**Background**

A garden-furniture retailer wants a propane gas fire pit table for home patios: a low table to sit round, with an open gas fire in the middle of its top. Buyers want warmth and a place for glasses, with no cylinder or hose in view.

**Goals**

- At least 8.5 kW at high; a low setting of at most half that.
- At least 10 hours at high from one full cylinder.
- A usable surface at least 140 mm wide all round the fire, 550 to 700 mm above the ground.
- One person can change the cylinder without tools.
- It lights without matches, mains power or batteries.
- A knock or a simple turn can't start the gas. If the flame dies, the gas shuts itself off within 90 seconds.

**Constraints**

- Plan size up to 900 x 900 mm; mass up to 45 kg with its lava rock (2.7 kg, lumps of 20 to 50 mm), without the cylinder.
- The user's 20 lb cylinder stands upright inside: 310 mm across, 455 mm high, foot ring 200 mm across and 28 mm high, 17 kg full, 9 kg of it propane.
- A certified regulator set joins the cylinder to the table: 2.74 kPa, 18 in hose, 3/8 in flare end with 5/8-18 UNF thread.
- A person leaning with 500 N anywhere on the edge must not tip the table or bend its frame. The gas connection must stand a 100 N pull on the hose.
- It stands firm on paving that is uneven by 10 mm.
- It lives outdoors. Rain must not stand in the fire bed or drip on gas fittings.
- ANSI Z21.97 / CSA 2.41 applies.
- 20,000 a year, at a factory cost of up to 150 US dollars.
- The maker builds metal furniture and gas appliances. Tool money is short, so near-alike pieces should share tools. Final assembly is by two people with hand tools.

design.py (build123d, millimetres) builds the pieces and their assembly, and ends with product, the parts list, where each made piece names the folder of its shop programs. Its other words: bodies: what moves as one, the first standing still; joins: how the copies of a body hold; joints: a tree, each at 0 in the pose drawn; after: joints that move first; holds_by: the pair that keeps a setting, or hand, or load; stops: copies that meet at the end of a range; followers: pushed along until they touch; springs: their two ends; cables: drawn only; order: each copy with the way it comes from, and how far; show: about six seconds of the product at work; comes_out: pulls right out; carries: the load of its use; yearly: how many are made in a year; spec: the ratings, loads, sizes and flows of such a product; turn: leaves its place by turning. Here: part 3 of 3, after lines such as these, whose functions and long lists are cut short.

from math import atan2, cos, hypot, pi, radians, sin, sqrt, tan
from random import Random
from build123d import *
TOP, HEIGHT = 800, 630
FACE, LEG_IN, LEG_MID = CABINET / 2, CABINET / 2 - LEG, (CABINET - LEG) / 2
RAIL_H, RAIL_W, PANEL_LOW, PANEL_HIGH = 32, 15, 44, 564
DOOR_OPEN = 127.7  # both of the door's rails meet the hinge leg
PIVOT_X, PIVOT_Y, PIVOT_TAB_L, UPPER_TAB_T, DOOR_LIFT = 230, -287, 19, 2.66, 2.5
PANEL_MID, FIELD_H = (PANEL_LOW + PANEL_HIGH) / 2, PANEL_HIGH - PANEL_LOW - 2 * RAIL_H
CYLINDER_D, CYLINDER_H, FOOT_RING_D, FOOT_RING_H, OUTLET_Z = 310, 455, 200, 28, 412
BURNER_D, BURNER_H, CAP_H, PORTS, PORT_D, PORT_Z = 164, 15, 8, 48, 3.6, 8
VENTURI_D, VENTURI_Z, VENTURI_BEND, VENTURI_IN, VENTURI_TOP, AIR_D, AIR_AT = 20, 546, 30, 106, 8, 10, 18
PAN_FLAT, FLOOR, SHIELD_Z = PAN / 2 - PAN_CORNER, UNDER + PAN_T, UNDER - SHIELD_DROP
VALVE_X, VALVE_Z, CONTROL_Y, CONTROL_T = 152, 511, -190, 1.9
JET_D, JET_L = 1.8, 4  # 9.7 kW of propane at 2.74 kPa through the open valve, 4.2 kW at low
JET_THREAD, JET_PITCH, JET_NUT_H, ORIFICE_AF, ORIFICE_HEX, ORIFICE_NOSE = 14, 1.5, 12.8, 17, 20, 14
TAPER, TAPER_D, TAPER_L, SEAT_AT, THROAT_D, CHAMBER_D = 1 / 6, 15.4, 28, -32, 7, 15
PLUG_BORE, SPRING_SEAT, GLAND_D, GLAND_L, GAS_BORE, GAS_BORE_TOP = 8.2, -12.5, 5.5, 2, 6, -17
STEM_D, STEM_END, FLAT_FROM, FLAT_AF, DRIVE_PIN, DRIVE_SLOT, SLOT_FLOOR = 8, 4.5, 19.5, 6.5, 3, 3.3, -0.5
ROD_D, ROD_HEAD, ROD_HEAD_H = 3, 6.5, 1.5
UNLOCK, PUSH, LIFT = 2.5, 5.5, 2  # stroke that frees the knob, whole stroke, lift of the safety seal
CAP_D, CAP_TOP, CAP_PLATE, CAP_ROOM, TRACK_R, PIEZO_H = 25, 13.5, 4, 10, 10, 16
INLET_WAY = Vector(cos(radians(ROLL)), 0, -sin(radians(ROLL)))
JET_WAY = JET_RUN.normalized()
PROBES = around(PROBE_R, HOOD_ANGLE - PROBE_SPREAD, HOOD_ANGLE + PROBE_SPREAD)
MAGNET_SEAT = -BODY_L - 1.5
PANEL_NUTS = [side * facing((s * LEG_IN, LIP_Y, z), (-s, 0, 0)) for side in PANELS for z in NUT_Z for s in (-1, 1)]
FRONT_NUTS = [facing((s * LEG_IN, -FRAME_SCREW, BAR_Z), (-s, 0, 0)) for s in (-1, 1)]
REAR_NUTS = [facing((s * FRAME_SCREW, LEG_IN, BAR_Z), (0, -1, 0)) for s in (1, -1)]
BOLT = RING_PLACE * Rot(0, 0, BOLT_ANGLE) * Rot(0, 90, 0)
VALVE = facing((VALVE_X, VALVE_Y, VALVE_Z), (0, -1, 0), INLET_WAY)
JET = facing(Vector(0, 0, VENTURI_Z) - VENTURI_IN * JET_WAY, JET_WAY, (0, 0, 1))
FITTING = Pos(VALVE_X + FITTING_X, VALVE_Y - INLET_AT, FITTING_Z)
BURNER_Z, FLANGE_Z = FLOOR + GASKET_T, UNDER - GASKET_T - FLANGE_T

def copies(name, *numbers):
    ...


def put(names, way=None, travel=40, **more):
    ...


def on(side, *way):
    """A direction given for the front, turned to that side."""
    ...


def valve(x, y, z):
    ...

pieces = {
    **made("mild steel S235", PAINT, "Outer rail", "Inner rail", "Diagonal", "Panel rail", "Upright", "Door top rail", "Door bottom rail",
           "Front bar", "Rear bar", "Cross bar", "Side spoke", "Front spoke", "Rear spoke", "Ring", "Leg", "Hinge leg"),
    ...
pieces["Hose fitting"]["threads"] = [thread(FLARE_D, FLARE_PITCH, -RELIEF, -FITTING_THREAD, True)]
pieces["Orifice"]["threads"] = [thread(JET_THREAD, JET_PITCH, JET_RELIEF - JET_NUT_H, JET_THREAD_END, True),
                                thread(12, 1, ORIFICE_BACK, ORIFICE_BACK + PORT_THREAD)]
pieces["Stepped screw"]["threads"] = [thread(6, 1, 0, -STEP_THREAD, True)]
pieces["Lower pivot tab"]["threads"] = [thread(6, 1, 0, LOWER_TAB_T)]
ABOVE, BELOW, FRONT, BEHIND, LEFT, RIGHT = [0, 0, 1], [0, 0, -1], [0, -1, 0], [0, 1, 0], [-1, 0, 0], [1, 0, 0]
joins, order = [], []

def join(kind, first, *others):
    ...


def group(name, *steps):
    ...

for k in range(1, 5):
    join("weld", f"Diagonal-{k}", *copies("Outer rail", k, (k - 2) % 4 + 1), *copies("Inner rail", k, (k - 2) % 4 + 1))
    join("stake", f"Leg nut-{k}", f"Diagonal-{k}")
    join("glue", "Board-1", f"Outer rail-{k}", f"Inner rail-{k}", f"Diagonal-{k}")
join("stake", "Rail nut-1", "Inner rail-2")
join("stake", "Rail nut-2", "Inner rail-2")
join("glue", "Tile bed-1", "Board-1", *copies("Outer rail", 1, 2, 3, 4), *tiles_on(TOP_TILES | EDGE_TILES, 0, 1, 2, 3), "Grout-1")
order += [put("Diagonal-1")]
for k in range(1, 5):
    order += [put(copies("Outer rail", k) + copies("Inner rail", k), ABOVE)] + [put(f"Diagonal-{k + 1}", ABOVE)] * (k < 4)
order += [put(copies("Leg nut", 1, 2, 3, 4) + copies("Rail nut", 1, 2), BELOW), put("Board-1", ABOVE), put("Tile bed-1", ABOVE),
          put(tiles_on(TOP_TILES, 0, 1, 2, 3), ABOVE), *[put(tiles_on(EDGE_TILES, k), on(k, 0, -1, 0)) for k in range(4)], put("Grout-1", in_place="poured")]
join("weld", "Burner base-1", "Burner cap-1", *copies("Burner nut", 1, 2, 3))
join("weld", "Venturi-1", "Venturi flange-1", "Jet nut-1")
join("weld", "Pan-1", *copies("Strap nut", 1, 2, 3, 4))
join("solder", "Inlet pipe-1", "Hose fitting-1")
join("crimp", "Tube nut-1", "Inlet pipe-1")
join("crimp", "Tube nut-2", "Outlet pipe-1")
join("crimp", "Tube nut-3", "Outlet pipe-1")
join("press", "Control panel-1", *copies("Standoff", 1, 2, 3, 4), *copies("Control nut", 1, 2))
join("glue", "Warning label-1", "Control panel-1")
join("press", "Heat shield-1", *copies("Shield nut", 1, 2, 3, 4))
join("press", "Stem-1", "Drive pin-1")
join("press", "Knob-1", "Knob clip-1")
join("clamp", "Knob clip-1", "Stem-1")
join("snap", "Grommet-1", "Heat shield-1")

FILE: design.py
order += [
    group("stem", put("Stem-1"), put("Drive pin-1", list(VALVE.y_axis.direction))),
    group("inlet", put("Inlet pipe-1"), put("Hose fitting-1", BELOW)),
    group("valve", put("Valve body-1"), *[put(name, FRONT, 70) for name in (
        "Plug-1", "Rod seal-1", "Spring washer-1", "Valve spring-1", "Push rod-1", "@stem", "Valve cap-1", copies("Cap screw", 1, 2))],
        put("Sealing washer-1", BEHIND), put(["Magnet unit-1", "Safety seal-1"], BEHIND), put(["Piezo-1", "Piezo cam-1"], FRONT, 60),
        put("Tube nut-1", list(INLET_WAY)), put("@inlet", list(INLET_WAY)), put("Tube nut-2", list(-INLET_WAY)), put("Outlet pipe-1", list(-INLET_WAY))),
    group("knob", put("Knob-1"), put("Knob clip-1", BEHIND)),
    group("venturi", put("Venturi-1"), put("Venturi flange-1", ABOVE), put("Jet nut-1", list(-JET_WAY)), put("Orifice-1", list(-JET_WAY)),
          put("Tube nut-3", list(-JET_WAY))),
    group("shield", put("Heat shield-1"), put(copies("Shield nut", 1, 2, 3, 4), BELOW)),
    group("gas train", put("Control panel-1"), put("Warning label-1", FRONT),
          put(copies("Standoff", 1, 2, 3, 4), BELOW, 12), put(copies("Control nut", 1, 2), ABOVE, 10),
          put("@valve", BEHIND, 150), put(copies("Valve screw", 1, 2), FRONT), put("Fitting nut-1", BELOW), put("@knob", FRONT),
          put("@venturi", list(JET_WAY)), put("@shield", ABOVE, 60), put(copies("Control screw", 1, 2, 3, 4), ABOVE), put("Gasket-1", ABOVE)),
    group("burner", put("Burner base-1"), put(copies("Burner nut", 1, 2, 3), ABOVE), put("Burner cap-1", ABOVE)),
    group("thermocouple", put("Thermocouple-1"), put("Probe nut-2", ABOVE)),
    group("fire unit", put("Pan-1"), put(copies("Strap nut", 1, 2, 3, 4), ABOVE), put("Electrode-1", ABOVE), put("Probe nut-1", BELOW),
          put("@thermocouple", BELOW), put("Probe nut-3", ABOVE), put("Pilot hood-1", ABOVE), put(copies("Hood screw", 1, 2), ABOVE),
          put(copies("Pan nut", 4, 5), BELOW), put("Under cover-1", BELOW), put(copies("Pan screw", 1, 2, 3), ABOVE), put(copies("Pan nut", 1, 2, 3), BELOW),
          put("@gas train", BELOW, 60), put(copies("Pan screw", 4, 5, 6, 7), ABOVE),
          put("Gasket-2", ABOVE), put("@burner", ABOVE), put(copies("Burner screw", 1, 2, 3), BELOW, 25),
          put("Grommet-1", BELOW), put("Thermocouple nut-1", BEHIND, 20)),
    put("@fire unit", ABOVE, 230), put("Control bracket-1", BELOW), put(copies("Rail screw", 1, 2) + copies("Shelf screw", 1, 2), BELOW),
    *[put(f"Strap-{k + 1}", path=[[0, 0, -2], on(k, 60, 60, 0)]) for k in range(4)], put(copies("Strap screw", 1, 2, 3, 4), BELOW, 15)]

# Legs: MIG-welded plates, brackets and tabs, projection-welded foot nuts
LEG_PANEL_NUTS = {1: (10, 12), 2: (1, 3), 3: (2, 4, 5, 7), 4: (6, 8, 9, 11)}
LEG_TABS = {1: ["Catch plate-1"], 2: ["Upper pivot tab-1", "Lower pivot tab-1"]}

for k, nuts in LEG_PANEL_NUTS.items():
    leg_name, tabs = ("Leg-1", "Hinge leg-1", "Leg-2", "Leg-3")[k - 1], LEG_TABS.get(k, [])
    join("weld", leg_name, *copies("Leg plate", k, k + 4), f"Frame bracket-{k}", *tabs)
    join("weld", f"Leg plate-{k}", f"Foot nut-{k}")
    join("stake", f"Frame nut-{k}", f"Frame bracket-{k}")
    steps = [put(leg_name), put(f"@foot plate {k}", BELOW), put(f"Leg plate-{k + 4}", ABOVE), put(f"Frame bracket-{k}", on(k - 1, 1, 1, 0))]
    steps += [put(tabs, RIGHT if k == 1 else LEFT)] * bool(tabs)
    for nut in nuts:
        join("stake", f"Panel nut-{nut}", leg_name)
        steps += [put(f"Panel nut-{nut}", list(PANEL_NUTS[nut - 1].z_axis.direction))]
    steps += [put(f"Frame nut-{k}", list((FRONT_NUTS + REAR_NUTS)[k - 1].z_axis.direction)), put(f"Foot-{k}", BELOW)]
    steps += [put("Magnetic catch-1", RIGHT), put(copies("Catch screw", 1, 2), RIGHT)] * (k == 1)
    order += [group(f"foot plate {k}", put(f"Leg plate-{k}"), put(f"Foot nut-{k}", ABOVE)), group(f"leg {k}", *steps),
              put(f"@leg {k}", on(k - 1, -1, -1, 0), 220), put(f"Leg screw-{k}", path=[[0, 0, -20], on(k - 1, 60, 60, 0)])]

# Panels and door: TIG stitch welds
for k in range(1, 5):
    rails = copies("Panel rail", 2 * k - 1, 2 * k) if k < 4 else ["Door bottom rail-1", "Door top rail-1"]
    skin, out = f"Panel sheet-{k}" if k < 4 else "Door sheet-1", on(k, 0, -1, 0)
    uprights, shorts = copies("Upright", 2 * k - 1, 2 * k), copies("Short brace", 2 * k - 1, 2 * k)
    join("weld", skin, *rails, *uprights, f"Long brace-{k}", *shorts)
    for name in rails:
        join("weld", name, *uprights)
    steps = [put(skin), put(rails, out), put(uprights, out), put(f"Long brace-{k}", out), put(shorts, out)]
    if k < 4:
        numbers = range(4 * k - 3, 4 * k + 1)
        for i, number in enumerate(numbers):
            join("weld", rails[i // 2], f"Panel tab-{number}")
        order += [group(f"panel {k}", *steps, put(copies("Panel tab", *numbers), out)), put(f"@panel {k}", out, 140)]
        order += [put(copies("Panel screw", *numbers[i::2]), on(k, s, 0, 0), 20) for i, s in enumerate((1, -1))]
    else:
        order += [group("door", *steps, put(copies("Rail cap", 1, 2, 3, 4), FRONT), put("Door stile-1", BEHIND), put("Pivot pin-1", ABOVE),
                        put("Door bush-1", BELOW), put("Handle-1", FRONT), put("Handle washer-1", BEHIND), put("Handle screw-1", BEHIND))]
join("weld", "Door top rail-1", "Pivot pin-1", "Door stile-1", *copies("Rail cap", 3, 4))
join("weld", "Door bottom rail-1", "Door stile-1", *copies("Rail cap", 1, 2))
join("weld", "Door sheet-1", "Door stile-1")
join("snap", "Door bush-1", "Door bottom rail-1")
DOOR = ["Door bottom rail-1", "Door top rail-1", "Door sheet-1", "Upright-7", "Upright-8", "Long brace-4", "Short brace-7", "Short brace-8",
        *copies("Rail cap", 1, 2, 3, 4), "Door stile-1", "Pivot pin-1", "Door bush-1", "Handle-1", "Handle washer-1", "Handle screw-1"]

# Bottom frame, MIG welded; then cylinder, door and rock
join("weld", "Front bar-1", *copies("Cross bar", 1, 2), "Front spoke-1", *copies("Frame tab", 1, 2))
join("weld", "Rear bar-1", *copies("Cross bar", 1, 2), "Rear spoke-1")
join("weld", "Ring-1", *copies("Side spoke", 1, 2), "Front spoke-1", "Rear spoke-1", "Retainer boss-1")
join("weld", "Cross bar-1", "Side spoke-1")
join("weld", "Cross bar-2", "Side spoke-2")
join("rests", "Cylinder-1", "Ring-1")  # the retainer bolt clamps its foot in the ring
join("rests", "Lava rock-1", "Pan-1")
BOLT_AXIS = list(BOLT.z_axis.direction)
order += [
    group("bottom frame", put("Ring-1"), put("Retainer boss-1", BOLT_AXIS), put(copies("Side spoke", 1, 2) + ["Front spoke-1", "Rear spoke-1"], ABOVE),
          put(copies("Cross bar", 1, 2), ABOVE), put(["Front bar-1", "Rear bar-1"], ABOVE), put(copies("Frame tab", 1, 2), ABOVE)),
    put("@bottom frame", BELOW, 80), put("Panel screw-13", RIGHT, 20), put("Panel screw-14", LEFT, 20),
    put(copies("Frame spacer", 1, 2), FRONT, 20), put(copies("Frame screw", 1, 2), FRONT, 30),
    put("Cylinder-1", path=[[0, 0, FOOT_RING_H + 25], [0, -420, 0]]), put("Retainer bolt-1", BOLT_AXIS, 25),
    put("Hose nut-1", BELOW, 20), put("Regulator-1", FRONT, 30), put("Hose-1", in_place="threaded"),
    put("@door", path=[[0, 0, -10], [0, -150, 0]], turn={"at": [0, RAIL_W - FACE, PANEL_HIGH + DOOR_LIFT], "axis": RIGHT, "angle": -2.5}),
    put("Pivot washer-1", BELOW, 10), put("Stepped screw-1", BELOW, 16),
    put("Lava rock-1", ABOVE, 60)]

product = {
    "name": "Propane fire pit table",
    "yearly": 20000,
    "pieces": pieces,
    # The igniter's rotor is turned by the stem's flat, in step with the plug
    "bodies": {"table": ["Pan-1"], "door": DOOR, "plug": ["Plug-1", "Rod seal-1", "Spring washer-1", "Piezo cam-1"],
               "stem": ["Stem-1", "Drive pin-1", "Push rod-1", "Knob-1", "Knob clip-1"], "seal": ["Safety seal-1"], "retainer": ["Retainer bolt-1"],
               **{f"foot {k}": [f"Foot-{k}"] for k in range(1, 5)}},
    "joins": joins,
    "joints": [
        # The door swings freely, and the magnet holds it shut
        {"name": "door", "type": "hinge", "on": "table", "moves": "door", "at": [PIVOT_X, PIVOT_Y, PANEL_MID], "axis": ABOVE, "range": [0, DOOR_OPEN]},
        {"name": "turn", "type": "hinge", "on": "table", "moves": "plug", "at": valve(0, 0, 0), "axis": FRONT, "range": [0, 180],
         "after": {"push": UNLOCK + 0.1}, "holds_by": ["Plug-1", "Valve body-1"]},
        # Away from off, the pin rides in the cap's track and the stem comes back only to UNLOCK
        {"name": "push", "type": "slide", "on": "plug", "moves": "stem", "at": valve(0, 0, 0), "axis": BEHIND, "range": [0, PUSH]},
        {"name": "safety", "type": "slide", "on": "table", "moves": "seal", "at": valve(0, 0, SEAT_AT), "axis": BEHIND, "range": [0, LIFT]},
        {"name": "retainer", "type": "screw", "on": "table", "moves": "retainer", "at": list(BOLT.position), "axis": BOLT_AXIS, "pitch": 1,
         "range": [0, 20 * 360], "comes_out": True},
        *[{"name": f"level {k + 1}", "type": "screw", "on": "table", "moves": f"foot {k + 1}", "at": on(k, -LEG_MID, -LEG_MID, 0), "axis": BELOW,
           "pitch": 1.25, "range": [0, 20 * 360], "comes_out": True} for k in range(4)]],
    "stops": [{"joint": "door", "at": 0, "between": ["Door stile-1", "Magnetic catch-1"]},
              {"joint": "door", "at": DOOR_OPEN, "between": ["Door top rail-1", "Hinge leg-1"]},
              {"joint": "turn", "at": 0, "between": ["Drive pin-1", "Valve cap-1"]},
              {"joint": "turn", "at": 180, "between": ["Drive pin-1", "Valve cap-1"]},
              {"joint": "push", "at": 0, "between": ["Drive pin-1", "Valve cap-1"]},
              {"joint": "push", "at": PUSH, "between": ["Push rod-1", "Safety seal-1"]},
              {"joint": "safety", "at": 0, "between": ["Safety seal-1", "Valve body-1"]},
              {"joint": "safety", "at": LIFT, "between": ["Safety seal-1", "Magnet unit-1"]}],
    # The cartridge's spring shuts the seal; while the flame heats the thermocouple, the magnet holds it open
    "followers": [{"joint": "safety", "between": ["Safety seal-1", "Push rod-1"], "toward": -1}],
    "springs": [{"copy": "Valve spring-1", "from": ["plug", valve(0, 0, SPRING_SEAT + 0.5)], "to": ["stem", valve(0, 0, STEM_END - ROD_HEAD_H)]}],
    # The spark returns through burner, venturi and outlet pipe, the thermocouple's current through the copper tube round its wire
    "cables": [
        {"d": 3, "finish": "white rubber", "through": [["table", [*PROBES[0], FLOOR - 14], BELOW], ["table", [*PROBES[0], SHIELD_Z - 3], BELOW],
                                                       ["table", [105, 0, 547], FRONT], ["table", [VALVE_X, -135, 545], FRONT],
                                                       ["table", valve(-22, 11, CAP_TOP), FRONT]]},
        {"d": 3, "finish": "copper", "through": [["table", [*PROBES[1], FLOOR - 14], BELOW], ["table", [*PROBES[1], SHIELD_Z - 3], BELOW],
                                                 ["table", [135, 10, 525], FRONT], ["table", valve(0, 0, MAGNET_SEAT - 15), FRONT]]}],
    "order": order,
    "show": [{"move": {"door": 115}, "seconds": 1.2}, {"move": {"push": PUSH}, "seconds": 0.4}, {"move": {"turn": 90}, "seconds": 2},
             {"light": True, "seconds": 0.4}, {"move": {"push": UNLOCK + 0.1}, "seconds": 0.3}, {"move": {"turn": 180}, "seconds": 0.7},
             {"move": {"door": 0}, "seconds": 1.2}],
    "carries": [{"on": ["Long border tile-1"], "newtons": 500}],
    "spec": {"size": [TOP, TOP, None], "mates": [["Hose fitting-1", "5/8-18 UNF"]], "hot": {"Burner cap-1": 450, "Burner base-1": 300},
             "loads": [{"joint": "turn", "newton_metres": 2.5}, {"on": "Knob-1", "newtons": 60, "way": BEHIND},
                       {"on": "Hose nut-1", "newtons": 100, "way": FRONT}, {"in": "Venturi flange-1", "bar": 0.0274}],
             "work": [{"drive": "push", "by": "finger", "out": "safety", "travel": LIFT}],
             "flows": [{"of": "propane", "bar": 0.0274, "in": list(FITTING.position - (0, 0, 15)), "out": list((JET * Pos(0, 0, ORIFICE_NOSE - 1)).position),
                        "open": {"turn": 90, "push": PUSH, "safety": LIFT}, "shut": {"turn": 0, "push": 0}, "bore": JET_D},
                       {"of": "air", "in": list((JET * Pos(0, VENTURI_D / 2 - 1, AIR_AT)).position), "out": [BURNER_D / 2 - 10, 0, BURNER_Z + PORT_Z],
                        "bore": PORT_D - 0.5}]},
}
